We buy equipment for the state's technical colleges and public vehicle workshops under one four-year tender.
They need a six-axis industrial arm that travels on a floor track, to weld, grind and load frames at several stations.

1. Volume: 120 a year, all alike.
2. The outermost stations are 2,700 mm apart. The carriage reaches 1 m/s within half a second.
3. Payload is 20 kg with the tool, its centre of mass up to 100 mm from the tool face. Reach from the arm's upright axis to the wrist centre is at least 1,500 mm.
4. Our tools have the ISO 9409-1-63-4-M6 face.
5. The track takes at most 4,500 x 1,050 mm of floor, with the carriage at either end. The arm's mounting face is no more than 400 mm above the floor, so that it can reach low pallets.
6. Floors are concrete, up to 10 mm out of level along the track. Each site supplies M16 anchors.
7. Total mass is at most 1,100 kg. The arm must lift off whole with a 400 kg hoist.
8. The control cabinet is bought separately and stands at one end. It gives three-phase 220 V for 8.9 kW of motors. All cables enter at that end, with room for one 8 mm air hose and one 8 mm tool cable as far as the carriage.
9. The air carries grinding dust and chips. Guides and drive must not need daily greasing.
10. In a power cut every axis holds. If control is lost at full speed, the carriage stops at the track's end without damage.
11. The tool returns to a taught point within 0.2 mm.
12. Wear parts can be ordered by standard or catalogue number, so that each site can tender for spares.
13. Price aim: EUR 30,000 without the cabinet.

**Design reasoning**

**What the arm does to the rails**

1. **Worst load.** I estimate 169 kg for the carriage with its drive and 284 kg for the arm. With 20 kg of payload, 473 kg moves, so each rail carries 473 × 9.81 / 2 = 2,320 N at rest. The hardest push comes from the shoulder axis, J2, at its peak of 2,900 N m across the track. The 118 kg beyond the shoulder adds 118 × 9.81 × 0.16 = 185 N m. With rails 596 mm apart, 3,085 / 0.596 = 5,180 N shifts from one rail to the other. One rail sees 7,500 N down, the other 2,860 N up.

2. **Profile rails, not rollers on the bed.** Plain rollers would lift under that uplift. Four size 30 blocks on two rails hold both ways. Even if one block took the whole 7,500 N, that is far below its static rating of over 40 kN.

3. **Bed of two hollow sections.** A 20 mm plate bed for the shortest useful length, 3,700 mm, weighs about 410 kg and takes the whole past 1,100 kg. Two 150 x 100 x 6 beams weigh 173 kg at 4,000 mm. Between feet 850 mm apart, 7,500 N bends a beam about 0.06 mm. Only narrow welded seats are milled, which also serves the price.

**Three metres of travel in a short, low bed**

4. **Length.** I take 3,000 mm of stroke. With a 920 mm deck and 40 mm spare at each end, the bed is 4,000 mm, or 4,032 mm over its end plates.

5. **Covers between guide blocks and deck.** Sheet covers roof the rails. A stepped riser on each side passes round the cover's edge with 4 mm to spare. The cover has 3 mm above and below it. The arm's mounting face is 354.5 mm above the floor.

6. **Chain within the bed's length.** The cable chain lies in a trough between the rails, fixed at the cabinet end, with its loop toward the far end. The arm's plugs are on the far side of its base, so a loop facing the cabinet would run its upper strand through that base. The deck has a bay for the loop to rise through at full stroke. The thickest cable, 13 mm, bends on 109 mm, which is 8.4 diameters.

**Driving and stopping the carriage**

7. **Rack and pinion, not a ball screw.** At 40 mm lead, 1 m/s needs 1,500 rpm. Even for the least stroke, 2,700 mm, a 40 mm screw on 2.9 m whirls at about 1,100 rpm. A 63 mm screw would run, but stores about 360 J in its spin, against ½ × 473 × 1² = 237 J in the moving carriage. The rack keeps the same stiffness at every position.

8. **Motor and gearing.** The module 2 pinion has 30 helical teeth and moves 200 mm a turn. Through 10:1 the motor turns at 3,000 rpm, of 3,500 available. Its rotor acts like about 270 kg more, so 2 m/s² needs 740 × 2 = 1,480 N. The drive gives 2,300 N rated and 6,500 N peak. A screw pushes the gearbox plate sideways to set the mesh.

9. **End of travel.** Switches slow the carriage to 200 mm/s, then stop it. Behind them, two 200 J buffers at each end face about 370 J, rotor included. They stand 8 mm beyond the stroke and compress 30 mm. With the arm upright, such a stop tips it with about 6,600 N m (estimate). One block then sees up to 7,000 N down, another up to 5,000 N up.

**Carrying 20 kg at arm's length**

10. **Link lengths.** 160 + 770 + √(775² + 135²) = 1,717 mm to the wrist centre.

11. **Axes.** Needs are with the payload 100 mm off the tool face; ratings are after gearing losses.
- J1: about 162 kg m² at full reach and up to 31 for the rotor, so 10 rad/s² needs 1,930 N m; peak 2,400. 2 kW, 107.6:1, hollow cycloidal reducer with the leads through its middle.
- J2: about 950 N m to hold (estimate); rated 1,180. 3 kW, 145.61:1.
- J3: about 320 N m (estimate); rated 410. 1 kW, 164.07:1.
- J4 and J5: 20 × 9.81 × 0.23 = 45 N m, plus about 3 for the hand; rated 72 and 70. 400 W and an 80:1 strain wave unit each.
- J6: if the load also sits 100 mm off the tool's axis, 20 × 9.81 × 0.1 = 20 N m; rated 33. 400 W, 50:1.

The reducers' own bearings carry the joints, helped at J4 and J5 by a ball bearing at the other end. J2's eighteen M10 output screws each resist 2,900 / (18 × 0.061) = 2,640 N by friction; 30 kN of preload gives about 4,500 N.

12. **Iron to the elbow, aluminium beyond.** An aluminium upper arm would save about 25 kg and 95 N m at J2, which J2 does not need. Iron is cheaper and stiffer. From the elbow housing on, the lever is longer, so those castings are A356.

13. **Wrist motors in the wrist housing.** Motors at the elbow would need concentric shafts down the forearm. Two 1.7 kg motors near the wrist cost J3 only 1.7 × 9.81 × (0.63 + 0.56) = 20 N m. Belts take the drive to J5 and J6. The leads lie in loose turns round the J4 shaft to take its ±180°.

**Dust, oil and leads**

14. A timed pump with a 1 l tank oils the four blocks and a felt pinion on the rack. O-rings and lip seals close the reducers' grease rooms. Two lip seals would wear the cable tube and the wrist spacer, which are made to drawing, so both run on bought wear sleeves 0.28 mm thick. The tube measures 68.56 mm over its sleeve; the base is bored to 70 mm to let it pass. The chain holds ten cables and two free 8 mm places. Two latched plugs join it to the arm.

**Making it at 120 a year**

- Beams, cross members and small blocks: sawn stock, drilled and tapped.
- Rail and rack seats: S235 bar, milled after the bed is welded and stress-relieved.
- Feet, end plates, deck, brackets and covers: laser-cut plate or sheet, folded where needed. The deck is milled only on its lands and edges.
- Risers, strikers and gearbox plate: milled from S235 bar and plate.
- Arm castings: sand-cast, as 120 a year pays for patterns but hardly for dies. They need draft, cores and 3 mm of stock on most machined faces.
- Cross shaft, trunnion, cable tube, spacers, tool flange with its hub, and motor adapter: turned. The J1 pinion is also hobbed and hardened.
- Bought: motors, reducers, rails, racks, chain, belts, bearings, seals, wear sleeves, buffers, pump and plugs.

**Assembly and service**

1. Set out the floor plates with their studs, lower the bed on, level it with the jack bolts and lock it.
2. Fit rails, racks, trough and the lying part of the chain, then blocks and risers.
3. Build the deck aside with its drive, lower it, dowel it and set the mesh.
4. Join the chain to the deck, fit the pump, slide the covers in from the sides, and add end plates with buffers.
5. Build the arm aside. Once its eye bolts have moved to the turret, and not before, lower it by them onto the deck's dowels, bolt it and plug it in.

For service, the side covers come off without lifting the deck, and the wrist covers open onto belts and motors.

**Check against the brief**

The model that follows still lacks the changes named under 7 and 9 to 12, and can't be released before they are in.

1. Volume: met in the choice of processes.
2. Travel: met, 3,000 mm. Speed and acceleration: met by calculation.
3. Reach: met, 1,717 mm. Payload: J2 at 81% of rating when holding; to be tested, with J1's bearing moment, about 3,085 N m at J2's peak and more in an end stop, to be confirmed by its supplier. If that is too much, J1 needs a larger reducer.
4. Tool face: met; four M6 and a 6 mm pin hole on a 63 mm circle, a 40 mm recess and an 80 mm rim.
5. Floor space: met, 4,064 x 910 mm over the end plates' screw heads. Mounting height: met, 354.5 mm.
6. Levelling: met; the feet can drop well over 10 mm from nominal height. They rise only about 2 mm with a full nut, so levelling starts from the lowest spot. The anchor holes take M16.
7. Mass: met, about 950 kg estimated; arm about 284 kg. Both to be weighed. Lifting the arm off whole: missed, as its eye bolts stand below its centre of mass. It could turn over on the hook, so they must move up to the turret, above the centre of mass of the folded arm; the pose and their places have to be worked out.
8. Supply: met, 220 V and 8.88 kW of motors. Cable entry and tool lines: met, at the chain's fixed end and in its two free 8 mm places.
9. Dust and greasing: to be tested. The rack runs in the open, and oil will hold some dust. A wiper or cover for it, and how long 1 l of oil lasts, have to be worked out.
10. Holding: met by calculation; J2's brake gives 16 × 145.61 = 2,330 N m against 950, J3's 4 × 164.07 = 656 against 320, J4's and J5's 1.5 × 80 = 120 against 48, and J6's 1.5 × 50 = 75 against 20. Track and J1 move on the level. End stop: missed if the motor still drives, otherwise to be tested. The buffers do not allow for a motor still driving, so the switches must work. Such a motor can reach its 3,500 rpm, or 1.17 m/s, which stores ½ × 740 × 1.17² = 506 J. At its peak it adds 6,500 × 0.03 = 195 J, and 701 J is more than the pair's 400 J. In a full-speed hit they push with up to 2 × 370 / 0.03 = 24,700 N. The rotor's share, about 9,000 N, goes through pinion and gearbox, which is more than the drive's own peak. Longer buffers that also stop a driving motor must replace these. Their stroke has to be worked out from what pinion and gearbox can bear; room for it can come from the 300 mm of travel beyond the need, but buffers and strikers must then move beside the rails, which now end just short of the buffers.
11. Return within 0.2 mm: missed as drawn when the carriage comes from either side. The rack mesh has 0.16 mm of play and the gearbox's 5 arcmin adds 0.046, so 0.206 mm before the arm's own share. The mesh must be set closer by its screw; how close has to be worked out, and the return then to be tested.
12. Spares: missed for the J1 pinion, which is made to drawing. The other wear parts are bought by size or type; a second source for the reducers is still to be proved. The pinion must become a catalogue gear; which one suits J1's shaft and centre distance has to be worked out.
13. Price: not costed; bought parts, material and hours must be added up against EUR 30,000 before release. Stock-section beams, narrow milled seats and iron castings serve it.

Trade-offs I accept: the chain's loop stops 11 mm short of the end plate and dips into its notch in a crash. The end plates are located only by their screws. The power plug clears the chain's end by about 3.5 mm when pulled.

design.py (build123d, millimetres) builds the pieces and their assembly, and ends with product, the parts list, where each made piece names the folder of its shop programs. Its other words: bodies: what moves as one, the first standing still; joins: how the copies of a body hold; joints: a tree, each at 0 in the pose drawn; loops: pins that close a linkage; couples: gears, screws, belts and cables; cables: drawn only; order: each copy with the way it comes from, and how far; show: about six seconds of the product at work; stands: false if it is held, hung or bolted down; mounted: what a wall, door or bench holds; yearly: how many are made in a year; spec: the ratings, loads, sizes and flows of such a product; drives: what moves each axis; tools: tool points with their payload; tolerances: datums, sizes and fits that matter, by piece. Part 1 of 4:

FILE: design.py
"""Floor track (seventh axis) with rack drive, carrying a 20 kg six-axis arm. x across the bed, y along it, z up."""
import math
from bisect import bisect
from collections import namedtuple
from functools import cache
from itertools import accumulate

from build123d import *


# Holes of one size, sunk into a plane. kind: drill, sink (flat bottom), ream, tap (blind), nut (tapped through), room (milled), seat (a fit, with a lead-in), gland (a seat with an O-ring),
# slot (round-ended, from its first point to its second), groove (for an O-ring of that bore in a face)
Holes = namedtuple("Holes", "kind plane points d depth")
Servo = namedtuple("Servo", "side length flange pilot pilot_h circle screw shaft shaft_l key draw")
Reducer = namedtuple("Reducer", "length front flange_at flange_t flange back circle count screw out out_circle out_count out_screw pilot bore")
Plug = namedtuple("Plug", "at angle cut screws")
PITCH = {3: 0.5, 4: 0.7, 5: 0.8, 6: 1, 8: 1.25, 10: 1.5, 12: 1.75, 16: 2}
TAP_DRILL = {3: 2.5, 4: 3.3, 5: 4.2, 6: 5, 8: 6.8, 10: 8.5, 12: 10.2, 16: 14}
CLEAR = {3: 3.4, 4: 4.5, 5: 5.5, 6: 6.6, 8: 9, 10: 11, 12: 13.5, 16: 18}
LEAD_IN, DRAFT, STOCK = 0.5, 1.5, 3
MILL_BREAK, HAND_BREAK = 0.5, 0.3  # chamfers on the cut edges that lie open, milled or broken by hand
RIM_OFFSET = 0.3  # how far outside a casting's rim its chamfer runs out
KEY_BAND = 0.01  # what a flank of a keyway may stray; keys are DIN 6885 h9 and their hubs JS9, as every drive reverses
FACE_CORD, GROOVE_W, GROOVE_DEEP = 1.5, 2, 1.15  # an O-ring in a face
CENTRE = [(0, 0)]


def polar(r, angle, at=(0, 0)):
    return at[0] + r * math.cos(math.radians(angle)), at[1] + r * math.sin(math.radians(angle))


def ring(d, count, start=0, at=(0, 0)):
    return [polar(d / 2, start + 360 * k / count, at) for k in range(count)]


def grid(w, h, at=(0, 0)):
    return sorted({(at[0] + i * w / 2, at[1] + j * h / 2) for i in (-1, 1) for j in (-1, 1)})


def up(z):
    return Plane.XY.offset(z)


def down(z):
    return Plane((0, 0, z), (1, 0, 0), (0, 0, -1))


def under(points):
    """The same points as seen from below."""
    return [(x, -y) for x, y in points]


def spigot(bore):
    """The diameter that slides into a seat."""
    return bore - 0.02


def tight(bore):
    """The diameter that is pressed into a bore."""
    return bore + 0.02


def cord(bore):
    """The thickness of a gland's O-ring."""
    return 1.5 if bore >= 100 else 1


def bevel(kind, bore):
    """The chamfer at a hole's mouth. That of a gland squeezes its O-ring by 18% and is filled to 80%."""
    return {"seat": LEAD_IN, "gland": 1.4 * cord(bore)}.get(kind, 0)


def lean(height, angle=DRAFT):
    return height * math.tan(math.radians(angle))


# ---- Bed
BED_L, BED_W, BED_Z = 4000, 700, 100
BEAM_W, BEAM_H, BEAM_WALL, BEAM_R = 100, 150, 6, 12  # section
SHEET_T, SHEET_R = 2, 2
RAIL_X = BED_W / 2 - SHEET_T - BEAM_W / 2
BEAM_IN, BEAM_OUT, BEAM_Z, BEAM_TOP = RAIL_X - BEAM_W / 2, RAIL_X + BEAM_W / 2, BED_Z + BEAM_H / 2, BED_Z + BEAM_H
FOOT_PITCH, COVER_PITCH = 850, 400
STATIONS = [FOOT_PITCH * k for k in range(-2, 3)]
COVER_YS = [COVER_PITCH * (k - 4.5) for k in range(10)]
COVER_TOP, COVER_LOW, COVER_W, COVER_SCREW_Z, COVER_L = 328, 206, 80, 218, BED_L - 8
CROSS, CROSS_WALL, CROSS_R, CROSS_TOP = 80, 5, 10, 194
TROUGH_W, TROUGH_H, TROUGH_SCREWS, TROUGH_END = 112, 60, 40, 1930
# Three lengths, from the middle of the bed, that butt on cross members and end inside the end plates
NEAR_TROUGH, MID_TROUGH, FAR_TROUGH = (-TROUGH_END, -FOOT_PITCH), (1 - FOOT_PITCH, FOOT_PITCH - 1), (FOOT_PITCH, TROUGH_END)
PLATE_T, PAD, PAD_T, PAD_Y, PAD_Z = 16, 100, 10, 60, 152
END_Z0, END_Z1, END_R, NOTCH_W, NOTCH_Z = 98, 338, 12, 114, 194
END_BOLTS, BUFFER_X, BUFFER_Z, BUFFER_SCREWS = 72, 281, 286, 46
BUFFER_W, BUFFER_H, BUFFER_L, BUFFER_GAP = 90, 32, 75, 8  # a pair stops carriage and rotor from 1 m/s (370 J) in 30 mm
PLUG_W, PLUG_H, PLUG_T = BEAM_W - 2 * BEAM_WALL - 0.4, BEAM_H - 2 * BEAM_WALL - 0.4, 20
STUD_X, STUD_GAP, BRACKET_X, BRACKET_L = 376, 142, (-86, 28), 220
GUSSET_W, GUSSET_H, GUSSET_T, GUSSET_Y = 54, 62, 10, 102
FLOOR_X, FLOOR_L, ANCHOR_X, ANCHOR_GAP = (-36, 79), 255, 53, 214
RAIL_W, RAIL_H, RAIL_L, RAIL_PITCH, RAIL_GRIP = 28, 26, 3840, 80, 14  # size 30 profile rail
SEAT_L, LEDGE_L, SEAT_W, SEAT_H, SEAT_BAR = RAIL_L // 2, BED_L // 2, 60, 15, 20  # each seat in two lengths
RAIL_Z = BEAM_TOP + SEAT_H
SEAT_LIP = 4  # the rail's shoulder is milled to this height, under the blocks
RAIL_YS = [RAIL_PITCH * (k - 23.5) for k in range(48)]
BLOCK_W, BLOCK_L, BLOCK_H, BLOCK_Y, BLOCK_HOLES = 90, 120, 42, 320, grid(72, 52)
MODULE, HELIX, PINION_Z, PINION_W, BACKLASH = 2, 19.528, 30, 26, 0.16  # 19 deg 31' 42" gives 200 mm a turn
PINION_R = MODULE * PINION_Z / 2 / math.cos(math.radians(HELIX))
RACK, RACK_L, RACK_LINE, RACK_TEETH, RACK_Z, RACK_GRIP = 24, 1000, 22, 150, 238, 17
RACK_HOLES, RACK_PINS = [(8, 125 * (k + 0.5)) for k in range(8)], [(8, 32), (8, RACK_L - 32)]
LEDGE_W, LEDGE_BAR, LEDGE_H, LEDGE_LIP = 25, 25, 20, 6
LEDGE_REBATE = 4  # milled along the seat's free edge, where the pinions' tips pass
RACK_X = -BEAM_IN + LEDGE_LIP
FLAG, FLAG_GAP, SWITCH_Z = (15, 180, 25), 2, 222

BEAM_HOLES = [Holes("nut", Plane.YZ.offset(BEAM_W / 2), [(y, COVER_SCREW_Z - BEAM_Z) for y in COVER_YS], 6, BEAM_WALL),
              Holes("drill", up(BEAM_H / 2), [(0, y) for y in RAIL_YS], 12, BEAM_WALL)]  # drill and tap of the rail screws run out into these
CROSS_HOLES = [Holes("nut", up(CROSS / 2), grid(0, TROUGH_SCREWS), 5, CROSS_WALL), Holes("drill", down(-CROSS / 2), CENTRE, 8, CROSS_WALL)]
PLUG_HOLES = [Holes("nut", up(PLUG_T), grid(0, END_BOLTS), 16, PLUG_T)]
PAD_HOLES = [Holes("nut", up(PAD_T), [(38 * i, 38 * j) for i in (-1, 0, 1) for j in (-1, 0, 1)], 8, PAD_T)]
BRACKET_HOLES = [Holes("drill", up(PLATE_T), grid(0, STUD_GAP), CLEAR[16], PLATE_T), Holes("nut", up(PLATE_T), CENTRE, 16, PLATE_T)]
FLOOR_HOLES = [Holes("drill", up(PLATE_T), grid(0, ANCHOR_GAP, (ANCHOR_X, 0)), CLEAR[16], PLATE_T), Holes("nut", up(PLATE_T), grid(0, STUD_GAP), 16, PLATE_T)]
END_HOLES = [Holes("drill", up(PLATE_T), grid(2 * RAIL_X, END_BOLTS, (0, BEAM_Z)), CLEAR[16] + 1, PLATE_T),
             Holes("nut", up(PLATE_T), [p for s in (-1, 1) for p in grid(BUFFER_SCREWS, 0, (s * BUFFER_X, BUFFER_Z))], 8, PLATE_T)]
SEAT_HOLES = [Holes("nut", up(SEAT_H), [(0, y - SEAT_L / 2) for y in RAIL_YS if y > 0], 8, SEAT_H)]
LEDGE_HOLES = [Holes("nut", up(LEDGE_H), [(LEDGE_LIP + x, y - RACK_L * k) for k in (1, 0) for x, y in RACK_HOLES], 6, LEDGE_H),
               Holes("ream", up(LEDGE_H), [(LEDGE_LIP + x, y - RACK_L * k) for k in (1, 0) for x, y in RACK_PINS], 6, 14)]

# ---- Carriage, about the middle of the deck, level with its lower lands
DECK_W, DECK_L, DECK_PLATE, DECK_R, DECK_Y, DECK_LOW = 630, 920, 25, 8, 2230, 331
DECK_LAND, DECK_STRIPS = 1.5, [(-272, -64), (232, 272)]  # lands for risers, drive and the arm's ears are milled into the plate
DECK_Z, DECK_T = DECK_LOW + DECK_LAND, DECK_PLATE - DECK_LAND
DECK_BREAK = DECK_LAND + MILL_BREAK  # under the deck, so that the lands keep a chamfer where they run out
ARM_Z = DECK_T - DECK_LAND
STROKE = 3000
TRAVEL = (BED_L / 2 - STROKE / 2 - DECK_Y, BED_L / 2 + STROKE / 2 - DECK_Y)
RISER_X, RISER_T, RISER_RIB, RISER_LIP = (-60, 46), 16, 28, 3  # as long as the deck; its lip lies against the blocks' datum sides
RISER_H, RIB_X = DECK_Z - RAIL_Z - BLOCK_H, RISER_X[0] + RISER_RIB / 2
RISER_TAPS, RISER_PINS = [(RIB_X, y) for y in (-435, -360, -190, 0, 190, 360, 435)], grid(0, 280, (RIB_X, 0))
STRIKER_X, STRIKER_T, STRIKER_H, STRIKER_LET, STRIKER_TAPS = (-60, 40), 25, 35, 2, [(RIB_X, 0), (28, 0)]  # let into the riser, astride the rail
STRIKER_Y = (BED_L - STROKE - STRIKER_T) / 2 - BUFFER_L - BUFFER_GAP
ARM_Y, ARM_BOLTS, ARM_DOWELS = -125, 400, [(-165, -215), (160, 190)]  # the pins fit one way round only
DRIVE_AT = (RACK_X + RACK_LINE + PINION_R, 265)
GEARBOX, GEARBOX_H, GEARBOX_PILOT, GEARBOX_CIRCLE, GEARBOX_SHAFT, GEARBOX_KEY, GEARBOX_OUT, GEARBOX_FOOT = 101, 130, 90, 120, 32, 10, 88, 10
MOUNT_X, MOUNT_L, MOUNT_T, MOUNT_TAPS = (-49, 60), 190, 16, grid(60, 156, (5, 0))
JACK, JACK_X, JACK_TAPS = (20, 70, 20), 82, grid(0, 46)
FELT_Z, FELT_Y = 18, 95
FELT_AT = (RACK_X + RACK_LINE + PINION_R * FELT_Z / PINION_Z, FELT_Y)
# The outer switches meet the flags first and hold the drive to 200 mm/s toward that end (the near one is also home); the middle one then stops it short of the buffers
SWITCH_X, SWITCH_YS, SWITCH_L, SWITCH_FOOT, SWITCH_SET, ANGLE_T, ANGLE_R = 212, (-130, 0, 130), 300, 40, 6, 3, 3
SWITCH_TAPS = grid(0, 220, (-26, 0))
STAND_AT, STAND_W, STAND_H, STAND_D, STAND_T = (218, 450), 180, 150, 60, 6
STAND_TAPS, PUMP_TAPS = grid(140, 0, (0, -40)), grid(136, 0, (0, 105))
MANIFOLD_AT, MANIFOLD_TAPS, WAY_AT, WAY_D = (120, 300), grid(0, 80), (110, 385), 30
EARTH_TAPS = [(90, 275), (70, 300)]
LINK, LINK_W, LINK_H, LINK_BEND, LINK_PIN = 62, 100, 50, 36, 16
LINKS_LYING, LINKS_OVER, LINKS_STILL = 50, 10, 34  # cut to the stroke: the loop stands close behind the deck, and stays inside the far end plate
CAMBER_RISE, CAMBER_FALL, CAMBER_SPAN, LINK_SAG = 7, 2.5, 2, 10
TOW_BLOCK = 40  # it holds the tow end two bend radii above the lower run
CHAIN_Z, CHAIN_TAPS = CROSS_TOP + SHEET_T + LINK_H / 2, grid(50, 0, (0, 50))
CHAIN_END_Y, BAY_Y, BAY_W, BAY_R = 350, 400, TROUGH_W, 6  # the tow end stands inboard; at the far end of the stroke the loop rises through a bay in the deck's edge

# ---- Drives
SERVO_130 = Servo(130, 180, 12, 110, 5, 145, 8, 22, 55, 6, 6)
SERVO_80 = Servo(80, 235, 10, 70, 3, 90, 6, 19, 35, 6, 5)
SERVO_60 = Servo(60, 132, 7, 50, 3, 70, 4, 14, 30, 5, 0)
RV_100C = Reducer(73, 199, 35, 20, 250, 199, 233, 14, 10, 176, 142, 9, 12, 100, 73)
RV_125N = Reducer(80, 186, 32, 20, 221, 186, 204, 16, 10, 160, 122, 18, 10, 80, 44)
RV_42N = Reducer(65, 135, 26, 16, 159, 135, 147, 16, 6, 118, 85, 9, 10, 50, 34)
WAVE_25 = Reducer(50, 86, 36, 10, 107, 67, 96, 10, 5, 73, 42, 8, 8, 20, 30)
WAVE_20 = Reducer(56, 72, 28, 10, 93, 56, 82, 8, 5, 58, 32, 8, 6, 14, 22)
J1_MODULE, J1_PINION_Z, J1_WHEEL_Z, J1_FACE, J1_BACKLASH = 2, 28, 82, 18, 0.04  # 0.08 in the mesh, which is 0.05 at the tool
PULLEY_Z, BELT_PITCH, BELT_W, PULLEY_W, PLAIN_W, PULLEY_AT = 24, 5, 9, 14, 12, 86
MITRE_M, MITRE_Z, MITRE_BORE, MITRE_KEY, MITRE_BACK, MITRE_SHIM = 1.5, 24, 12, 4, 34, 0.5
RATIO = {"track": 10, "J1": 36.75, "J2": 145.61, "J3": 164.07, "J4": 80, "J5": 80, "J6": 50}

# ---- Arm: shoulder height and offset, upper arm, elbow offset, forearm, wrist; pose
D1, A1, A2, A3, D4, D6 = 500, 160, 770, 135, 775, 130
HEADING, LEAN = -8, 30
RANGES = {"J1": (-165, 165), "J2": (-135, 80), "J3": (-75, 165), "J4": (-180, 180), "J5": (-130, 130), "J6": (-360, 360)}
# J1 to J3 each have one padded stop, which meets a casting 3 degrees past either end of the range
STOP_D, STOP_SEAT, STOP_L, STOP_GRIP, STOP_THREAD, OVERRUN = 40, 48, 32, 16, 28, 3
J1_STOP_R, J1_STOP_ANGLE, J1_LUG = 212, 160, [(170, 36, 18), (220, 16, 15)]  # on the base; the turret's lug: radius, half width, half height
J2_STOP_R, J3_STOP_R, J3_STOP_Z = 160, 135, 95  # on the upper arm and on the elbow housing
J3_STOP_ANGLE = 90 - sum(RANGES["J3"]) / 2
ZERO_W, ZERO_DEEP, ZERO_PIN = 8, 3, (0, -66)  # a gauge key drops into the notches on both sides of a joint at its zero; J5 takes a pin at 90 degrees down
DOWEL_PLAY = 0.05  # in the second hole of a dowel beside a pilot

BASE_R, BASE_H, BASE_WALL, FOOT_T, FOOT_W, EAR, EAR_W = 186, 262, 9, 22, 205, 245, 105
FOOT_RELIEF, RELIEF_W, RELIEF_L, RELIEF_R = 3, 292, 518, 40  # the base stands on its four ears
SHELF_Z, SHELF_T, RIB_W, BULKHEAD_R = 209, 30, 24, 196  # shelf and bulkhead
BOX_W, BOX_Y, BOX_H, PANEL_W, PANEL_H, PANEL_Z, PANEL_T = 230, 350, 185, 216, 150, 100, 4
WINDOW_W, WINDOW_H = 192, 114
EYES, PANEL_TAPS, TUBE_TAPS, BASE_EARTH = grid(424, 316), grid(198, 132), ring(92, 3, 90), (0, 13 - PANEL_Z)
TUBE_D, TUBE_BORE, TUBE_TOP, TUBE_MOUTH, TUBE_STEP = 70, 60, 328, 2.5, 20  # above the step the tube is thinner, so that its wear sleeve passes the base
PANEL = Plane((0, BOX_Y, PANEL_Z), (-1, 0, 0), (0, 1, 0))
POWER, SIGNAL = Plug((75, 0), 90, 82, 103), Plug((-50, 28), 0, 60, 83)  # panel housings of size 16 B and 10 B; their hoods pull off past the chain's tow end
PLUG_CUT, PLUG_ROWS, PLUG_W = 35, 32, 43
GLAND_L, GLAND_Z = 16, 54  # the hoods have side entry
BOARD, BOARD_T, BOARD_AT, BOARD_GAP = (120, 44), 1.6, (-32, -26), 10
BOARD_TAPS, BOARD_SOCKETS = grid(BOARD[0] - 10, BOARD[1] - 10), [(12 * k - 30, -15) for k in range(6)]
CELL_AT, CELL_PEGS = (-26, 9), [(2.75, 6), (49.25, -6)]  # AA cell holder

TURRET_Z = SHELF_Z + RV_100C.flange_at + RV_100C.flange_t
J1_ANGLE, J1_SEAT, J1_GEAR_Z = 114, 342, 286
J1_AT = polar(J1_MODULE * (J1_PINION_Z + J1_WHEEL_Z) / 2, J1_ANGLE)
J1_BOLTS = [polar(RV_100C.circle / 2, J1_ANGLE + 22.5 * (k + 1.5)) for k in range(RV_100C.count)]
J1_BEARING, J1_SEAL, J1_ROOF = (80, 100, 10), (68, 85, 8), 308
J1_RELIEF = (93, 1)  # in the bearing's shoulder, which then touches the outer ring only
WAY_WALL = 7  # between the cable way and the J1 motor's seat
GREASE_Z, GREASE_ANGLES = 290, (90, 204)
# J1 drains from a sump under its reducer, by a stepped way that runs through the shelf between two output screws
SUMP_R, SUMP_D, DRAIN_Z, DRAIN_ANGLE, DRAIN_MOUTH, DRAIN_STEP, DRAIN_D, DRAIN_PLUG = 43, 10, 196, 140, BASE_R + 2, 96, 8, (12, 12)
BARREL_R, J2_FACE, BARREL_BACK, J2_MOTOR = 135, 30, 100, 22
J2_RIM = BARREL_R - lean(J2_FACE)
SPOUT_AT, SPOUT_R, SPOUT_L, DUCT_D = (-128, 340), 38, 130, 48
CREST_W, CREST_H = 24, 9  # a crest on each of the conduit's two bosses
DOME = [(0, TURRET_Z - STOCK), (BASE_R, TURRET_Z - STOCK), (BASE_R, 302, 30), (120, 332, 40), (48, 338, 12), (42, 382, 20), (0, 386)]
NECK = [(300, 14, 170, -70, 90, 3), (332, 22, 190, -50, 90, 3), (362, 30, 214, -29, 92, 3.5), (400, 36, 240, -26, 94, 4), (440, 50, 266, -24, 94, 4)]
HAUNCH = [(-152, 276, 20), (40, 276, 20), (20, 345, 30), (-70, 396, 60), (-152, 368, 20)]
NECK_ROOM = [(322, 56, 166, -34, 74, 3), (348, 48, 186, -20, 77, 3.2), (374, 46, 205, -13, 79, 3.5)]
HAUNCH_ROOM = [(-138, 320, 12), (8, 320, 8), (6, 340, 10), (-70, 382, 48), (-138, 360, 12)]


def stop_face(end, along, behind=0):
    """A point of the turret's face that J2's stop meets past the front (0) or rear (1) end of its range."""
    s = 2 * end - 1
    angle = 90 + RANGES["J2"][end] + s * OVERRUN
    return polar(STOP_D / 2 + behind, angle + s * 90, polar(along, angle, (A1, D1)))


WEB = [(-156, 300), (60, 296), stop_face(1, 70), (*stop_face(1, 188), 14), (-55, 398, 80), (-156, 372, 20)]
BUTTRESS = [(160, 306, 8), (*stop_face(0, 178, 24), 12), (*stop_face(0, 178), 8), (*stop_face(0, 90), 8)]

# Upper arm: along it, inner and outer side, half width, fullness
UPPER = [(-135, -10, 170, 135, 4), (20, -10, 180, 134, 4), (130, 22, 198, 106, 3.8), (250, 54, 212, 88, 3.6), (420, 74, 222, 82, 3.6),
         (560, 87, 226, 82, 3.6), (660, 76, 226, 89, 3.8), (760, 50, 216, 100, 4), (870, 50, 208, 100, 4)]
BEAD = [(70, 132, 154, 104, 3), (110, 148, 170, 113, 3), (180, 165, 187, 95, 3), (265, 177, 199, 83, 3), (365, 187, 209, 77, 3), (450, 193, 215, 74, 3), (550, 197, 219, 70, 3), (600, 195, 215, 58, 3)]  # along both outer edges
HUB_FLUTE, HUB_FLUTE_Z = 103, 58
UPPER_WALL, J3_FACE, HUB_GAP, HUB_WEBS, HUB_ROOMS, LAND_SLOPE = 7, 83, 2, (16, 14), (230, 168), 18
LANDS = [Plane(Pos(0, 0, 136) * Rot(0, -LAND_SLOPE, 0)), Plane(Pos(A2, 0, 172) * Rot(0, 0, 180) * Rot(0, -LAND_SLOPE, 0))]
OPENINGS = [(84, 36, 128), (60, 26, 88)]  # teardrops: large radius, small radius, distance
RIM_W, RIM_T, RIM_ENDS = 16, 2, [(200, 40), (146, 32)]
RIM_TAPS = [[(182, -24), (182, 24), polar(92, 105), polar(92, -105)], [(130, -19), (130, 19), polar(68, 105), polar(68, -105)]]

ELBOW_R, ELBOW_W, ELBOW_BACK, ELBOW_TOP, NOSE_R, NOSE_X = 100, 80, -82, 204, 90, 235
HUMP_AT, HUMP_R, INLET_AT, INLET_R = (78, 210), 66, (58, 212), 36
BROW, STUB_AT, STUB_R = [(-70, 116, 8), (-28, 130, 60), (12, 132, 8), (12, 186, 8), (-70, 186, 26)], (98, 50), 11  # raised pads on the elbow's side
J3_MOTOR, J4_SEAT, J4_BEARING, J4_SEAL, J4_BEARING_X = 40, -40, (100, 140, 20), (120, 132, 9), 205
J4_OUT, ADAPTER_D, ADAPTER_T = J4_SEAT + WAVE_25.flange_at, 112, 26
OUTLET_AT, OUTLET_D, OUTLET_BOSS = (148, 94), 30, 22
SHAFT_FLANGE, SHAFT_D, SHAFT_BORE, SHAFT_FLOOR, SHAFT_INLET, SHAFT_ABUT = (237, 249), 76, 60, 10, 132, 110
COIL_X, COIL_R, COIL_PITCH, COIL_TURNS, COIL_ROOM = 60, 50, 14, 4, 64  # the wrist's leads lie in loose turns round the J4 shaft: half a turn closes them to R44 or opens them to R57
PRESSURE_RING = (27, 55, 3)  # it spreads the output screws of J4 and J5 over the aluminium
FORE_R, FORE_END, FORE_CIRCLE, FORE_PILOT, FORE_GRIP, FORE_LIP = (72, 63), 495, 162, 110, 14, 10
NECK_CIRCLE, NECK_PILOT, NECK_BORE, NECK_DEEP, NECK_SEAM = 78, 100, 54, 4, 0.4
FORK_R, FORK_TAIL, FORK_TAIL_R, FORK_W, FORK_GAP = 78, -205, 70, 70, 56
FORK_NECK = FORE_END - D4
WRIST_MOTORS, MOTOR_PLATE_T, MOTOR_PLATE_TAPS = {"J5": -145, "J6": -215}, 4, grid(28, 94)
LID_H, LID_WALL, LID_GRIP, LID_STOCK, LID_TAPS = 37, 4, 20, 2, [(68, 0), (-45, 66), (-190, 62), (-190, -62), (-45, -66)]
HAND_R, HAND_W, HAND_NOSE, HAND_WALL = 55, 53, 52, 6
J5_OUT, J5_BEARING, J6_BEARING, TRUNNION_D, TRUNNION_IN, TRUNNION_CIRCLE = FORK_W - WAVE_25.flange_at, (80, 100, 10), (15, 28, 7), 58, 40, 68
FLOAT = 0.5  # end play of the support bearings of J4 and J5, whose reducers locate the axis
J6_SEAL, SEAL_BOSS, SEAL_LEAD = (20, 30, 7), (38, 8), 2  # it runs on the inner spacer's wear sleeve, and keeps the mitre gears' grease from the belt
SLEEVE_T, J1_SLEEVE_L, J6_SLEEVE_L = 0.28, 20, 8  # wear sleeves, so thin that the seal keeps the bare shaft's size
CLIP_GROOVE = (29.4, 1.3)  # for a circlip DIN 472 28
RETAINER, RETAINER_TAPS = (95, 120, 2), ring(114, 4, 45)
TOOL_D, TOOL_T, TOOL_CIRCLE, TOOL_RECESS, TOOL_DEEP = 80, 20, 63, 40, 6  # ISO 9409-1-63-4-M6
HUB_D, HUB_T, HUB_RELIEF = 74, 7.5, 44  # the flange's hub takes the reducer's screws, under the recess
HUB_SHANK, HUB_SHANK_L = 5, 5  # the stepped diamond pin that clocks the flange lies between the floor of its hole and the flange
HUB_TAPS, HUB_PINS = ring(TOOL_CIRCLE, 4, 67.5), [polar(24, 22.5), polar(TOOL_CIRCLE / 2, 180)]
J6_OUT = D6 - TOOL_T
J6_SEAT = J6_OUT - WAVE_20.flange_at - WAVE_20.flange_t
CONDUIT_D = 42
LEADS = {(n, k): 5 if k else 9 if n < 3 else 6 for n in range(1, 7) for k in (0, 1)}  # diameter of motor n's power (0) and encoder lead (1)
CLAMP_Z, CLAMP_R, GROMMET_L, GROMMET_Y, TURRET_PITCH, ELBOW_PITCH = 80, 20, 12, 27, 12, 9


def in_ring(n, k, r):
    """A lead's place among all twelve."""
    return polar(r, 60 * n + 30 * k - 105)


def in_conduit(n, k, r=11):
    """A lead's place among eight."""
    return polar(r, 90 * n + 45 * k + 110)


def in_square(n, k, pitch):
    """A lead's place among four."""
    return pitch * (n % 2 - 0.5), pitch * (k - 0.5)


def case_ring(r, at=(0, 0)):
    return ring(r.circle, r.count, 180 / r.count, at)


def out_ring(r, at=(0, 0)):
    return ring(r.out_circle, r.out_count, 0, at)


def motor_ring(m, at=(0, 0)):
    return ring(m.circle, 4, 45, at)


def moved(points, at):
    return [(x + at[0], y + at[1]) for x, y in points]


def zero_notch(plane, angle, r0, r1, at=(0, 0)):
    return Holes("slot", plane, [polar(r0, angle, at), polar(r1, angle, at)], ZERO_W, ZERO_DEEP)


def plug_box(plug, length, width):
    """The corners of a rectangle that lies along a panel housing."""
    return grid(*((width, length) if plug.angle else (length, width)), plug.at)


DECK_SCREWS = [(s * (RAIL_X + x), y) for s in (-1, 1) for x, y in RISER_TAPS]
DECK_PINS = [(-RAIL_X - x, y) for x, y in RISER_PINS]  # on the rack's side; the other riser follows its rail
BLOCK_BOLTS, STRIKER_BOLTS = ([p for s in (-1, 1) for p in moved(points, (0, s * y))] for points, y in ((BLOCK_HOLES, BLOCK_Y), (STRIKER_TAPS, STRIKER_Y)))
JACK_AT = (DRIVE_AT[0] + JACK_X, DRIVE_AT[1])
RISER_HOLES = [Holes("sink", up(RISER_H), BLOCK_BOLTS, 18, RISER_H - 5.5), Holes("drill", up(5.5), BLOCK_BOLTS, CLEAR[10], 5.5),
               Holes("sink", up(RISER_H), STRIKER_BOLTS, 15, RISER_H - 7.5), Holes("drill", up(7.5), STRIKER_BOLTS, CLEAR[8], 7.5),
               Holes("tap", up(RISER_H), RISER_TAPS, 10, 18), Holes("ream", up(RISER_H), RISER_PINS, 10, 16)]
STRIKER_HOLES = [Holes("tap", up(STRIKER_LET), STRIKER_TAPS, 8, 16)]
DECK_HOLES = [Holes("room", up(DECK_T), [WAY_AT], WAY_D, DECK_PLATE), Holes("sink", up(DECK_T), DECK_SCREWS, 18, 11), Holes("drill", up(DECK_T - 11), DECK_SCREWS, CLEAR[10], DECK_T - 11),
              Holes("drill", up(DECK_T), moved(MOUNT_TAPS, DRIVE_AT), 13, DECK_T), Holes("drill", up(DECK_T), moved(JACK_TAPS, JACK_AT), CLEAR[8], DECK_T),
              Holes("nut", up(DECK_T), grid(ARM_BOLTS, ARM_BOLTS, (0, ARM_Y)), 16, DECK_PLATE), Holes("ream", up(ARM_Z), moved(ARM_DOWELS, (0, ARM_Y)), 12, 15),
              Holes("nut", up(DECK_T), moved(STAND_TAPS, STAND_AT) + moved(under(CHAIN_TAPS), (0, CHAIN_END_Y)), 6, DECK_PLATE),
              Holes("tap", down(-DECK_LAND), under(moved(SWITCH_TAPS, (SWITCH_X, 0)) + moved(MANIFOLD_TAPS, MANIFOLD_AT)), 6, 12), Holes("tap", down(0), under([FELT_AT]), 10, 14),
              Holes("nut", up(DECK_T), EARTH_TAPS, 8, DECK_PLATE), Holes("ream", up(DECK_T), DECK_PINS, 10, DECK_T)]
MOUNT_HOLES = [Holes("seat", up(MOUNT_T), CENTRE, GEARBOX_PILOT, MOUNT_T), Holes("nut", up(MOUNT_T), ring(GEARBOX_CIRCLE, 4, 45), 8, MOUNT_T), Holes("nut", up(MOUNT_T), MOUNT_TAPS, 10, MOUNT_T)]
JACK_HOLES = [Holes("nut", up(JACK[2] / 2), JACK_TAPS, 8, JACK[2]), Holes("nut", Plane.YZ.offset(JACK[0] / 2), CENTRE, 8, JACK[0])]
STAND_HOLES = [Holes("drill", up(STAND_T), [(y, x) for x, y in STAND_TAPS], CLEAR[6], STAND_T), Holes("nut", Plane.YZ, PUMP_TAPS, 6, STAND_T)]
PANEL_HOLES = [Holes("drill", up(PANEL_T), PANEL_TAPS, CLEAR[5], PANEL_T), Holes("drill", up(PANEL_T), moved(BOARD_TAPS, BOARD_AT), CLEAR[3], PANEL_T),
               Holes("nut", up(PANEL_T), [p for plug in (POWER, SIGNAL) for p in plug_box(plug, plug.screws, PLUG_ROWS)], 4, PANEL_T)]
MOTOR_PLATE_HOLES = [Holes("drill", up(MOTOR_PLATE_T), CENTRE, SERVO_60.pilot + 0.3, MOTOR_PLATE_T), Holes("nut", up(MOTOR_PLATE_T), motor_ring(SERVO_60), 4, MOTOR_PLATE_T)]

BASE_HOLES = [Holes("room", down(SHELF_Z - SHELF_T - STOCK), CENTRE, 172, STOCK), Holes("tap", down(SHELF_Z - SHELF_T), under(TUBE_TAPS), 5, 9),
              Holes("drill", down(0), grid(ARM_BOLTS, ARM_BOLTS), CLEAR[16], FOOT_T), Holes("ream", down(0), under(ARM_DOWELS), 12, 17),
              Holes("room", up(SHELF_Z + STOCK), CENTRE, 204, STOCK), Holes("gland", up(SHELF_Z), CENTRE, RV_100C.pilot, 7), Holes("gland", down(SHELF_Z - SHELF_T), CENTRE, TUBE_D, SHELF_T - 7),
              Holes("drill", up(SHELF_Z), out_ring(RV_100C), CLEAR[12], SHELF_T), Holes("sink", up(FOOT_T), grid(ARM_BOLTS, ARM_BOLTS) + EYES, 34, 1), Holes("nut", down(0), EYES, 12, FOOT_T - 1),
              Holes("tap", PANEL, PANEL_TAPS, 5, 10), Holes("nut", PANEL, [BASE_EARTH], 8, 14)]
J2_FRONT, J2_REAR = Plane((A1, -J2_FACE, D1), (1, 0, 0), (0, -1, 0)), Plane((A1, J2_MOTOR, D1), (1, 0, 0), (0, 1, 0))
TURRET_HOLES = [Holes("gland", down(TURRET_Z), CENTRE, RV_100C.back, J1_ROOF - TURRET_Z), Holes("seat", down(J1_ROOF), CENTRE, *J1_BEARING[1:]),
                Holes("room", down(J1_ROOF + J1_BEARING[2]), CENTRE, *J1_RELIEF), Holes("seat", down(J1_ROOF + J1_BEARING[2] + J1_RELIEF[1]), CENTRE, J1_SEAL[1], J1_SEAL[2] - J1_RELIEF[1]),
                Holes("room", down(J1_ROOF + J1_BEARING[2] + J1_SEAL[2]), CENTRE, 74, 4), Holes("tap", down(TURRET_Z), under(J1_BOLTS), 10, 18),
                Holes("gland", up(J1_SEAT), [J1_AT], SERVO_130.pilot, 6), Holes("room", up(J1_SEAT - 6), [J1_AT], 66, 62), Holes("tap", up(J1_SEAT), motor_ring(SERVO_130, J1_AT), 8, 16),
                Holes("gland", J2_FRONT, CENTRE, RV_125N.back, 30), Holes("seat", J2_FRONT.offset(-30), CENTRE, SERVO_130.pilot, J2_FACE + J2_MOTOR - 30), Holes("tap", J2_FRONT, case_ring(RV_125N), 10, 18),
                Holes("room", J2_REAR.offset(STOCK), CENTRE, 184, STOCK), Holes("gland", J2_REAR, CENTRE, SERVO_130.pilot, 6), Holes("tap", J2_REAR, motor_ring(SERVO_130), 8, 15)]
# Each cycloidal reducer has a port where grease goes in and one where it comes out
J1_PORTS = [Holes("tap", Plane((*polar(BASE_R, a), GREASE_Z), (0, 0, 1), (*polar(1, a), 0)), CENTRE, 8, 14) for a in GREASE_ANGLES]
J1_WAYS = [port._replace(kind="drill", d=TAP_DRILL[8], depth=BASE_R - RV_100C.back / 2 + 1) for port in J1_PORTS]
J1_DRAIN = Holes("tap", Plane((*polar(DRAIN_MOUTH, DRAIN_ANGLE), DRAIN_Z), (0, 0, 1), (*polar(1, DRAIN_ANGLE), 0)), CENTRE, DRAIN_PLUG[0], DRAIN_PLUG[1] + 2)
DRAIN_WAYS = [Holes("sink", up(SHELF_Z), [polar(SUMP_R, DRAIN_ANGLE)], SUMP_D, SHELF_Z - DRAIN_Z + SUMP_D / 2), J1_DRAIN._replace(kind="sink", d=TAP_DRILL[J1_DRAIN.d], depth=DRAIN_STEP),
              Holes("sink", J1_DRAIN.plane.offset(-DRAIN_STEP), CENTRE, DRAIN_D, DRAIN_MOUTH - DRAIN_STEP - SUMP_R)]
J2_PORTS, J3_PORTS = [Holes("nut", J2_REAR, ring(166, 2, 20), 8, J2_FACE + J2_MOTOR - 30)], [Holes("nut", down(J3_MOTOR), ring(96, 2), 8, J3_FACE - 25 - J3_MOTOR)]
HUBS = [J2_FACE + RV_125N.flange_t + RV_125N.flange_at, J3_FACE + RV_42N.flange_t + RV_42N.flange_at]
UPPER_HOLES = [h for at, face, hub, web, room, r in zip(((0, 0), (A2, 0)), (J2_FACE + HUB_GAP, J3_FACE + HUB_GAP), HUBS, HUB_WEBS, HUB_ROOMS, (RV_125N, RV_42N)) for h in (
    Holes("room", down(face), [at], room, hub - face), Holes("seat", down(hub), [at], r.pilot, 4), Holes("drill", down(hub), out_ring(r, at), CLEAR[10], web + 2),
    Holes("room", up(hub + web + 2), [at], r.out_circle + 20, 2))]
LAND_HOLES = [Holes("tap", land, taps, 5, 9) for land, taps in zip(LANDS, RIM_TAPS)]
J4_REAR, J4_FRONT = Plane((J4_SEAT, A3, 0), (0, 0, 1), (-1, 0, 0)), Plane((NOSE_X, A3, 0), (0, 0, -1), (1, 0, 0))
ELBOW_HOLES = [Holes("gland", up(J3_FACE), CENTRE, RV_42N.back, 25), Holes("seat", up(J3_FACE - 25), CENTRE, SERVO_80.pilot, J3_FACE - 25 - J3_MOTOR), Holes("tap", up(J3_FACE), case_ring(RV_42N), 6, 16),
               Holes("room", down(J3_MOTOR - STOCK), CENTRE, 112, STOCK), Holes("gland", down(J3_MOTOR), CENTRE, SERVO_80.pilot, 4), Holes("tap", down(J3_MOTOR), motor_ring(SERVO_80), 6, 12),
               Holes("room", J4_REAR.offset(J4_SEAT - ELBOW_BACK), CENTRE, ADAPTER_D + 4, J4_SEAT - ELBOW_BACK), Holes("seat", J4_REAR, CENTRE, WAVE_25.front, 24), Holes("tap", J4_REAR, case_ring(WAVE_25), 5, 12),
               Holes("seat", J4_FRONT, CENTRE, J4_BEARING[1], NOSE_X - J4_BEARING_X)]
FORE_PIN, NECK_PIN = ring(FORE_CIRCLE, 1, 22.5), ring(NECK_CIRCLE, 1, 90)
SHAFT_TOP = Plane((0, SHAFT_D / 2, SHAFT_INLET), (0, 0, 1), (0, 1, 0))
SHAFT_HOLES = [Holes("sink", up(J4_OUT + SHAFT_FLOOR + 4), ring(36, 16), 22, 4), Holes("nut", up(SHAFT_FLANGE[1]), ring(FORE_CIRCLE, 8), 6, SHAFT_FLANGE[1] - SHAFT_FLANGE[0]),
               Holes("drill", down(J4_OUT), out_ring(WAVE_25), CLEAR[8], SHAFT_FLOOR), Holes("ream", up(SHAFT_FLANGE[1]), FORE_PIN, 6, 6), Holes("room", SHAFT_TOP, CENTRE, OUTLET_D, 14)]
FORE_HOLES = [Holes("sink", up(SHAFT_FLANGE[1] + 90), ring(FORE_CIRCLE, 8), 22, 90 - FORE_GRIP), Holes("drill", up(FORE_END + NECK_DEEP), ring(NECK_CIRCLE, 8, 22.5), CLEAR[6], FORE_LIP + NECK_DEEP + 2),
              Holes("drill", down(SHAFT_FLANGE[1]), ring(FORE_CIRCLE, 8), CLEAR[6], FORE_GRIP),
              Holes("ream", down(SHAFT_FLANGE[1]), under(FORE_PIN), 6 + DOWEL_PLAY, 8), Holes("ream", up(FORE_END + NECK_DEEP), NECK_PIN, 6 + DOWEL_PLAY, 8)]
FORK_REAR = Plane((FORK_NECK, 0, 0), (0, 0, 1), (-1, 0, 0))
FORK_HOLES = [Holes("seat", up(FORK_W), CENTRE, *J5_BEARING[1:]), Holes("room", up(FORK_W - J5_BEARING[2]), CENTRE, J5_BEARING[1] - 6, FORK_W - FORK_GAP - J5_BEARING[2]),
              Holes("tap", up(FORK_W), LID_TAPS + RETAINER_TAPS + moved(MOTOR_PLATE_TAPS, (WRIST_MOTORS["J6"], 0)), 4, 9.5),
              Holes("seat", down(-FORK_W), CENTRE, WAVE_25.front, FORK_W - FORK_GAP), Holes("nut", down(-FORK_W), case_ring(WAVE_25), 5, FORK_W - FORK_GAP),
              Holes("tap", down(-FORK_W), LID_TAPS + moved(MOTOR_PLATE_TAPS, (WRIST_MOTORS["J5"], 0)), 4, 9.5),
              Holes("seat", FORK_REAR, CENTRE, NECK_PILOT, NECK_DEEP), Holes("tap", FORK_REAR.offset(-NECK_DEEP), ring(NECK_CIRCLE, 8, 22.5), 6, 13), Holes("ream", FORK_REAR.offset(-NECK_DEEP), NECK_PIN, 6, 6)]
J6_FACE = Plane.XZ.offset(J6_SEAT)
HAND_HOLES = [Holes("gland", up(HAND_W), CENTRE, TRUNNION_D, 17), Holes("room", up(HAND_WALL - J5_OUT + 2), CENTRE, 57, 2), Holes("tap", up(HAND_W), ring(TRUNNION_CIRCLE, 6), 4, 10),
              Holes("room", down(-HAND_W), CENTRE, WAVE_25.front + 4, HAND_W - J5_OUT), Holes("seat", down(-J5_OUT), CENTRE, WAVE_25.pilot, HAND_WALL),
              Holes("drill", down(-J5_OUT), out_ring(WAVE_25), CLEAR[8], HAND_WALL), Holes("gland", J6_FACE, CENTRE, WAVE_20.back, 20), Holes("tap", J6_FACE, case_ring(WAVE_20), 5, 12)]
# The mitre gears run in a sealed room of fluid grease, with a port to fill it and one to drain it
J5_GROOVE = Holes("groove", down(-J5_OUT), CENTRE, 60, GROOVE_DEEP)
HAND_PORTS = [Holes("nut", Plane((*polar(HAND_R + 1, a), 0), (0, 0, 1), (*polar(1, a), 0)), CENTRE, 8, 12) for a in (30, 150)]
STOP_HOLES = {"J1": Holes("tap", up(BASE_H), [polar(J1_STOP_R, J1_STOP_ANGLE)], 16, STOP_THREAD), "J2": Holes("tap", down(J2_FACE + HUB_GAP), [(J2_STOP_R, 0)], 16, STOP_THREAD),
              "J3": Holes("tap", up(J3_STOP_Z), [polar(J3_STOP_R, J3_STOP_ANGLE)], 16, STOP_THREAD)}
J3_STOP_SEAT = Holes("room", up(J3_STOP_Z + STOCK), STOP_HOLES["J3"].points, STOP_SEAT, STOCK)
# J6's gauge sits on the tool flange's recess and pin, and reaches back to the notch in the wrist body
ZEROS = {"Base": [zero_notch(up(BASE_H), -90, BASE_R - 14, BASE_R + 4)],
         "Turret": [zero_notch(down(TURRET_Z), 0, BASE_R - 14, BASE_R + 4), zero_notch(J2_FRONT, 0, BARREL_R - 11, BARREL_R + 4)],
         "Upper arm": [zero_notch(down(J2_FACE + HUB_GAP), 90, BARREL_R - 11, BARREL_R + 4), zero_notch(down(J3_FACE + HUB_GAP), -90, ELBOW_R - 20, ELBOW_R + 4, (A2, 0))],
         "Elbow housing": [zero_notch(up(J3_FACE), 180, ELBOW_R - 12, ELBOW_R + 4), zero_notch(J4_FRONT, 90, NOSE_R - 9, NOSE_R + 4)],
         "J4 shaft": [zero_notch(Plane.ZX.offset(NOSE_R - 1), 0, SHAFT_FLANGE[0] - 4, SHAFT_FLANGE[1] + 4)],
         "Wrist housing": [Holes("ream", up(FORK_W), [ZERO_PIN], 6, FORK_W - FORK_GAP + 1)],
         "Wrist body": [Holes("ream", up(HAND_W), [ZERO_PIN], 6, 9), zero_notch(J6_FACE, 0, HAND_NOSE - 6, HAND_NOSE + 4)]}
TUBE_HOLES = [Holes("drill", down(-4), under(TUBE_TAPS), CLEAR[5], 4)]
ADAPTER_HOLES = [Holes("sink", up(ADAPTER_T), case_ring(WAVE_25), 10, ADAPTER_T - 10), Holes("drill", up(10), case_ring(WAVE_25), CLEAR[5], 10), Holes("tap", up(ADAPTER_T), motor_ring(SERVO_60), 4, 11)]
TRUNNION_HOLES = [Holes("drill", up(FORK_W), ring(TRUNNION_CIRCLE, 6), CLEAR[4], FORK_W - HAND_W)]
RETAINER_HOLES = [Holes("drill", up(RETAINER[2]), RETAINER_TAPS, CLEAR[4], RETAINER[2]), Holes("drill", up(RETAINER[2]), CENTRE, RETAINER[0], RETAINER[2])]
HUB_HOLES = [Holes("drill", up(HUB_T), out_ring(WAVE_20), CLEAR[6], HUB_T), Holes("nut", up(HUB_T), HUB_TAPS, 5, HUB_T), Holes("ream", up(HUB_T), HUB_PINS[:1], 4, HUB_T),
             Holes("ream", up(HUB_T), HUB_PINS[1:], HUB_SHANK, HUB_SHANK_L)]
TOOL_HOLES = [Holes("sink", up(TOOL_T), HUB_TAPS, 9.5, 6.5), Holes("drill", up(TOOL_T - 6.5), HUB_TAPS, CLEAR[5], TOOL_T - HUB_T - 6.5), Holes("nut", up(TOOL_T), ring(TOOL_CIRCLE, 4, 45), 6, TOOL_T - HUB_T),
              Holes("ream", up(TOOL_T), ring(TOOL_CIRCLE, 1), 6, 8), Holes("ream", up(TOOL_T), HUB_PINS[1:], 4, TOOL_T - HUB_T)]
PRESSURE_HOLES = [Holes("drill", up(PRESSURE_RING[2]), out_ring(WAVE_25), 8.4, PRESSURE_RING[2]), Holes("drill", up(PRESSURE_RING[2]), CENTRE, PRESSURE_RING[0], PRESSURE_RING[2])]


# ---- Features
def corners(points):
    """A closed outline (x, y, radius) as its corners: where each rounding starts, its middle and where it ends."""
    out = []
    for before, point, after in zip(points[-1:] + points[:-1], points, points[1:] + points[:1]):
        p = Vector(*point[:2])
        a, b = (Vector(*before[:2]) - p).normalized(), (Vector(*after[:2]) - p).normalized()
        if len(point) > 2:
            half = math.acos(a.dot(b)) / 2
            out.append((p + a * (point[2] / math.tan(half)), p + (a + b).normalized() * (point[2] / math.sin(half) - point[2]), p + b * (point[2] / math.tan(half))))
        else:
            out.append((p, None, p))
    return out


def outline(points):
    """The face inside an outline (x, y, radius)."""
    bends, edges = corners(points), []
    for (start, middle, end), after in zip(bends, bends[1:] + bends[:1]):
        edges += [Edge.make_three_point_arc(start, middle, end)] if middle else []
        edges += [Edge.make_line(end, after[0])] if (after[0] - end).length > 1e-6 else []
    face = Face(Wire(edges))
    return face if face.normal_at().Z > 0 else -face


def box(x0, x1, y0, y1, *r):
    return [(x0, y0, *r), (x1, y0, *r), (x1, y1, *r), (x0, y1, *r)]


def centred(length, width, *r):
    return box(-length / 2, length / 2, -width / 2, width / 2, *r)


def teardrop(big, small, apart, x=0):
    """The outline round two circles on the x axis."""
    a = math.degrees(math.acos((big - small) / apart))
    b = 180 - a
    return [(*polar(small / math.cos(math.radians(a / 2)), s * a / 2, (x + apart, 0)), small) for s in (-1, 1)] + [
        (*polar(big / math.cos(math.radians(b / 2)), 180 + s * b / 2, (x, 0)), big) for s in (-1, 1)]


def slab(points, plane, amount, mode=Mode.ADD):
    extrude(plane * outline(points), amount, dir=plane.z_dir, mode=mode)

def inset(points, by):
    """An anticlockwise outline drawn in by so much."""
    out = []
    for before, point, after in zip(points[-1:] + points[:-1], points, points[1:] + points[:1]):
        p = Vector(*point[:2])
        a, b = (p - Vector(*before[:2])).normalized(), (Vector(*after[:2]) - p).normalized()
        p += Vector(-a.Y - b.Y, a.X + b.X) * (by / (1 + a.dot(b)))
        out.append((p.X, p.Y, *(r - math.copysign(1, a.cross(b).Z) * by for r in point[2:])))
    return out


def drafted(points, plane, *heights, edge=0, angle=DRAFT):
    """A cast lump: the outline lies on the parting plane and draws in toward each height, where its edge is rounded."""
    levels = sorted({0, *heights})
    with BuildPart() as lump:
        loft([up(h) * outline(inset(points, lean(abs(h), angle))) for h in levels], ruled=True)
        if edge:
            fillet([e for h in heights for e in lump.edges().filter_by_position(Axis.Z, h - 0.01, h + 0.01)], edge)
    return plane * lump.part


def turn(profile, plane=Plane.XY, mode=Mode.ADD):
    """Revolves a profile (radius, z, corner radius) about the plane's normal."""
    revolve(plane * (Plane.XZ * outline(profile)), Axis(plane.origin, plane.z_dir), mode=mode)


def blend(builder, radius):
    """Rounds the seam that the last feature made."""
    fillet(builder.edges(Select.NEW), radius)


def pegs(plane, points, d, z0, z1, mode=Mode.ADD):
    add([Solid.make_cylinder(d / 2, abs(z1 - z0), Plane(plane.from_local_coords((x, y, min(z0, z1))), plane.x_dir, plane.z_dir)) for x, y in points], mode=mode)


def rod(d, z0, z1, mode=Mode.ADD):
    pegs(Plane.XY, CENTRE, d, z0, z1, mode)


def pierce(holes):
    for kind, plane, points, d, depth in holes:
        if kind == "slot":
            a, b = (Vector(*p) for p in points)
            along = Plane(plane.from_local_coords(a), plane.from_local_coords(b) - plane.from_local_coords(a), plane.z_dir)
            slab(box(-d / 2, (b - a).length + d / 2, -d / 2, d / 2, d / 2), along, -depth, Mode.SUBTRACT)
            continue
        r, c = d / 2, bevel(kind, d)
        mouth = [(0, 0), (r + c, 0), (r, -c)] if c else [(0, 0), (r, 0)]
        floor = [(TAP_DRILL[d] / 2, -depth), (TAP_DRILL[d] / 2, -depth - 2 * PITCH[d]), (0, -depth - 2 * PITCH[d])] if kind == "tap" else [(0, -depth)]
        profile = box(*((d + FACE_CORD + s * GROOVE_W) / 2 for s in (-1, 1)), -depth, 0) if kind == "groove" else [*mouth, (r, -depth), *floor]
        tool = Solid.revolve(Plane.XZ * outline(profile), 360, Axis.Z)
        add([plane * Pos(x, y) * tool for x, y in points], mode=Mode.SUBTRACT)


def trim(plane, x0=-500, x1=500, y0=-500, y1=500):
    """Faces off what stands above the plane."""
    slab(box(x0, x1, y0, y1), plane, 150, Mode.SUBTRACT)


def mouths(*holes):
    """The chamfers on holes that stay open to the hand."""
    return [h._replace(kind="seat", depth=2 * LEAD_IN) for h in holes]


def break_rim(plane, r):
    """Chamfers the rim of a round face that lies in the plane."""
    turn([(r - MILL_BREAK, 0), (r + RIM_OFFSET, -MILL_BREAK - RIM_OFFSET), (r + MILL_BREAK + 2 * RIM_OFFSET, 0)], plane, Mode.SUBTRACT)


def section(x, y0, y1, z0, z1, n):
    """The outline across X at x, drafted both ways from z = 0. n: 2 an ellipse, 3 full, 6 nearly square."""
    y, half, edges = (y0 + y1) / 2, (y1 - y0) / 2, []
    for high in (z1, z0):
        slant = lean(abs(high), 2)
        turns = [k * math.pi / 400 for k in range(401)]
        rise = [abs(math.sin(t)) ** (2 / n) if 0 < k < 400 else 0 for k, t in enumerate(turns)]
        fine = [Vector(x, y + (half - slant * r) * math.copysign(abs(math.cos(t)) ** (2 / n), math.cos(t)), high * r) for t, r in zip(turns, rise)]
        run = [0, *accumulate((b - a).length for a, b in zip(fine, fine[1:]))]
        spots = [(bisect(run, s := run[-1] * k / 12) - 1, s) for k in range(1, 12)]
        points = [fine[0], *(fine[i] + (fine[i + 1] - fine[i]) * ((s - run[i]) / (run[i + 1] - run[i])) for i, s in spots), fine[-1]]
        ways = [Vector(0, -slant, way * high).normalized() * (run[-1] / 12) for way in (1, -1)]
        edges.append(Edge.make_spline(points, ways, parameters=list(range(13)), scale=False))
    return Wire(edges)


def barrel(row, depth):
    """Rows that close an end as a barrel about y."""
    x, y0, y1, z0, z1, n = row
    return [(x + depth * (1 - math.sqrt(1 - f * f)), y0, y1, z0 * f, z1 * f, n) for f in (0.12, 0.2, 0.3, 0.4, 0.5, 0.6, 0.7, 0.8, 0.87, 0.93, 0.97, 0.99, 1)]


def body(rows, plane, count=24):
    """A smooth solid through rows (x, y0, y1, z0, z1, n), lofted at even steps on curves that never overshoot them."""
    steps = [math.hypot(b[0] - a[0], max(abs(v - u) for u, v in zip(a[1:5], b[1:5]))) for a, b in zip(rows, rows[1:])]
    rates = [[(v - u) / h for u, v in zip(a, b)] for a, b, h in zip(rows, rows[1:], steps)]
    slopes = [rates[0], *([2 * p * q / (p + q) if p * q > 0 else 0 for p, q in zip(a, b)] for a, b in zip(rates, rates[1:])), rates[-1]]
    wires = []
    for i in range(count):
        s, k = i * sum(steps) / (count - 1), 0
        while k < len(steps) - 1 and s > steps[k]:
            s, k = s - steps[k], k + 1
        t, h = s / steps[k], steps[k]
        wires.append(plane * section(*((1 + 2 * t) * (1 - t) ** 2 * a + t * (1 - t) ** 2 * h * p + t * t * (3 - 2 * t) * b + t * t * (t - 1) * h * q
                                       for a, b, p, q in zip(rows[k], rows[k + 1], slopes[k], slopes[k + 1]))))
    return Solid.make_loft(wires)


def gear(module, teeth, helix=0, backlash=BACKLASH):
    """The cross-section of a 20 degree involute gear, with a tooth on +x."""
    r = module * teeth / 2 / math.cos(math.radians(helix))
    base = r * math.cos(math.atan(lean(1, 20) / math.cos(math.radians(helix))))
    root, tip = r - 1.25 * module, r + module
    roll = lambda q: math.tan(math.acos(min(base / q, 1))) - math.acos(min(base / q, 1))
    half = lambda q: math.degrees(math.pi / 2 / teeth - backlash / 2 / r + roll(r) - roll(q))
    radii = [max(root, base) + (tip - max(root, base)) * k / 4 for k in range(5)]
    edges = []
    for a in (360 * k / teeth for k in range(teeth)):
        edges += [Edge.make_spline([Vector(*polar(q, a + s * half(q))) for q in radii]) for s in (-1, 1)]
        edges += [Edge.make_line(polar(root, a + s * half(root)), polar(base, a + s * half(base))) for s in (-1, 1) if base > root]
        edges += [Edge.make_line(polar(tip, a - half(tip)), polar(tip, a + half(tip))), Edge.make_line(polar(root, a + half(root)), polar(root, a + 360 / teeth - half(root)))]
    face = Face(Wire(edges))
    return face if face.normal_at().Z > 0 else -face


def keyed(d, key, z0, z1, mode=Mode.ADD):
    """A shaft with its DIN 6885 key, or the bore that takes them."""
    bore = mode == Mode.SUBTRACT
    rod(d if bore else d - 0.02, z0, z1, mode)
    slab(box(0, d / 2 + 0.4 * key + (0.4 if bore else 0), -key / 2, key / 2), up(min(z0, z1)), abs(z1 - z0), mode)


def plate(points, thickness, holes=(), windows=(), edge=0):
    with BuildPart() as part:
        slab(points, Plane.XY, thickness)
        for window in windows:
            slab(window, Plane.XY, thickness, Mode.SUBTRACT)
        if edge:
            chamfer(part.faces().filter_by(Axis.Z).edges(), edge)
        pierce(holes)
    return part.part


def turned(profile, holes=()):
    with BuildPart() as part:
        turn(profile)
        pierce(holes)
    return part.part


# ---- Arm castings. Each has a skin and a cored room, both with their machining stock, and is then faced, bored and tapped.
def quarters(points):
    return [(*tuple(Vector(x, y).rotate(Axis.Z, 90 * k))[:2], *r) for k in range(4) for x, y, *r in points]


FOOT = quarters([(FOOT_W, 90, 40), (EAR, EAR - EAR_W, 20), (EAR, EAR - 35, 12), (EAR - 35, EAR, 12), (EAR - EAR_W, EAR, 20), (90, FOOT_W, 40)])


@cache
def base_skin():
    inner, floor = BASE_R - BASE_WALL, SHELF_Z - 2
    with BuildPart() as skin:
        turn([(0, -STOCK), (BASE_R + lean(BASE_H), -STOCK), (BASE_R, BASE_H + STOCK), (0, BASE_H + STOCK)])
        add(drafted(box(-BOX_W / 2 - 4, BOX_W / 2 + 4, 60, BOX_Y + 5.8, 18), up(-STOCK), BOX_H + STOCK, edge=8))  # connector box
        blend(skin, 12)
        add(drafted(box(-RIB_W / 2 - 5, RIB_W / 2 + 5, -BASE_R - 14, -150, 12), up(-STOCK), BASE_H - 7, edge=4))  # rib at the zero mark
        blend(skin, 5)
        add(drafted(box(150, J1_STOP_R + 28, -28, 28, 24), up(-STOCK).rotated((0, 0, J1_STOP_ANGLE)), BASE_H + 2 * STOCK - 0.5))  # post of J1's stop
        add(drafted(FOOT, up(-STOCK), FOOT_T + STOCK, edge=4))
        turn([(0, 0), (BASE_R + 13, 0), (BASE_R + 13, FOOT_T - 0.5), (BASE_R + lean(BASE_H - FOOT_T), FOOT_T + 1, 6), (BASE_R + 4, FOOT_T + 10), (0, FOOT_T + 10)])
        turn([(0, SHELF_Z + STOCK), (92, SHELF_Z + STOCK), (97, floor), (inner - 2, floor, 8), (inner, BASE_H + 10), (0, BASE_H + 10)], mode=Mode.SUBTRACT)
    return skin.part


@cache
def base_room():
    inner, roof = BASE_R - BASE_WALL, SHELF_Z - SHELF_T
    with BuildPart() as room:
        add(drafted(box(-BOX_W / 2 + 5, BOX_W / 2 - 5, 60, BOX_Y - 12, 20), up(-10), BOX_H + 10 - BASE_WALL, edge=8))
        rod(2 * BULKHEAD_R, -10, BOX_H, Mode.SUBTRACT)
        turn([(0, -10), (inner + 7, -10), (inner + 2, roof + 6, 14), (84, roof + 1), (80, roof - STOCK), (30, roof - STOCK), (29, SHELF_Z + 10), (0, SHELF_Z + 10)])
        pegs(Plane.ZX, [(CLAMP_Z, 0)], TUBE_BORE, inner - 10, BULKHEAD_R + 10)  # seat of the cable clamp
        slab(box(-WINDOW_W / 2, WINDOW_W / 2, -WINDOW_H / 2, WINDOW_H / 2, 8), PANEL.offset(15), -50)
    return room.part


def make_base():
    with BuildPart() as part:
        add(base_skin())
        add(base_room(), mode=Mode.SUBTRACT)
        for face in (down(0), up(BASE_H), PANEL):
            trim(face)
        for relief in (centred(RELIEF_W, 3 * BOX_Y), centred(RELIEF_L, RELIEF_W, RELIEF_R)):
            slab(relief, Plane.XY, FOOT_RELIEF, Mode.SUBTRACT)
        pierce([*BASE_HOLES, J1_DRAIN, *DRAIN_WAYS, STOP_HOLES["J1"], *ZEROS["Base"]])
    return part.part


def side(x, z):
    """A plane on the turret's parting, facing the upper arm."""
    return Plane((x, 0, z), (0, 0, -1), (0, -1, 0))


def crest(at, r):
    return box(at[0] - CREST_W / 2, at[0] + CREST_W / 2, at[1] + 12, at[1] + r + CREST_H, 8)
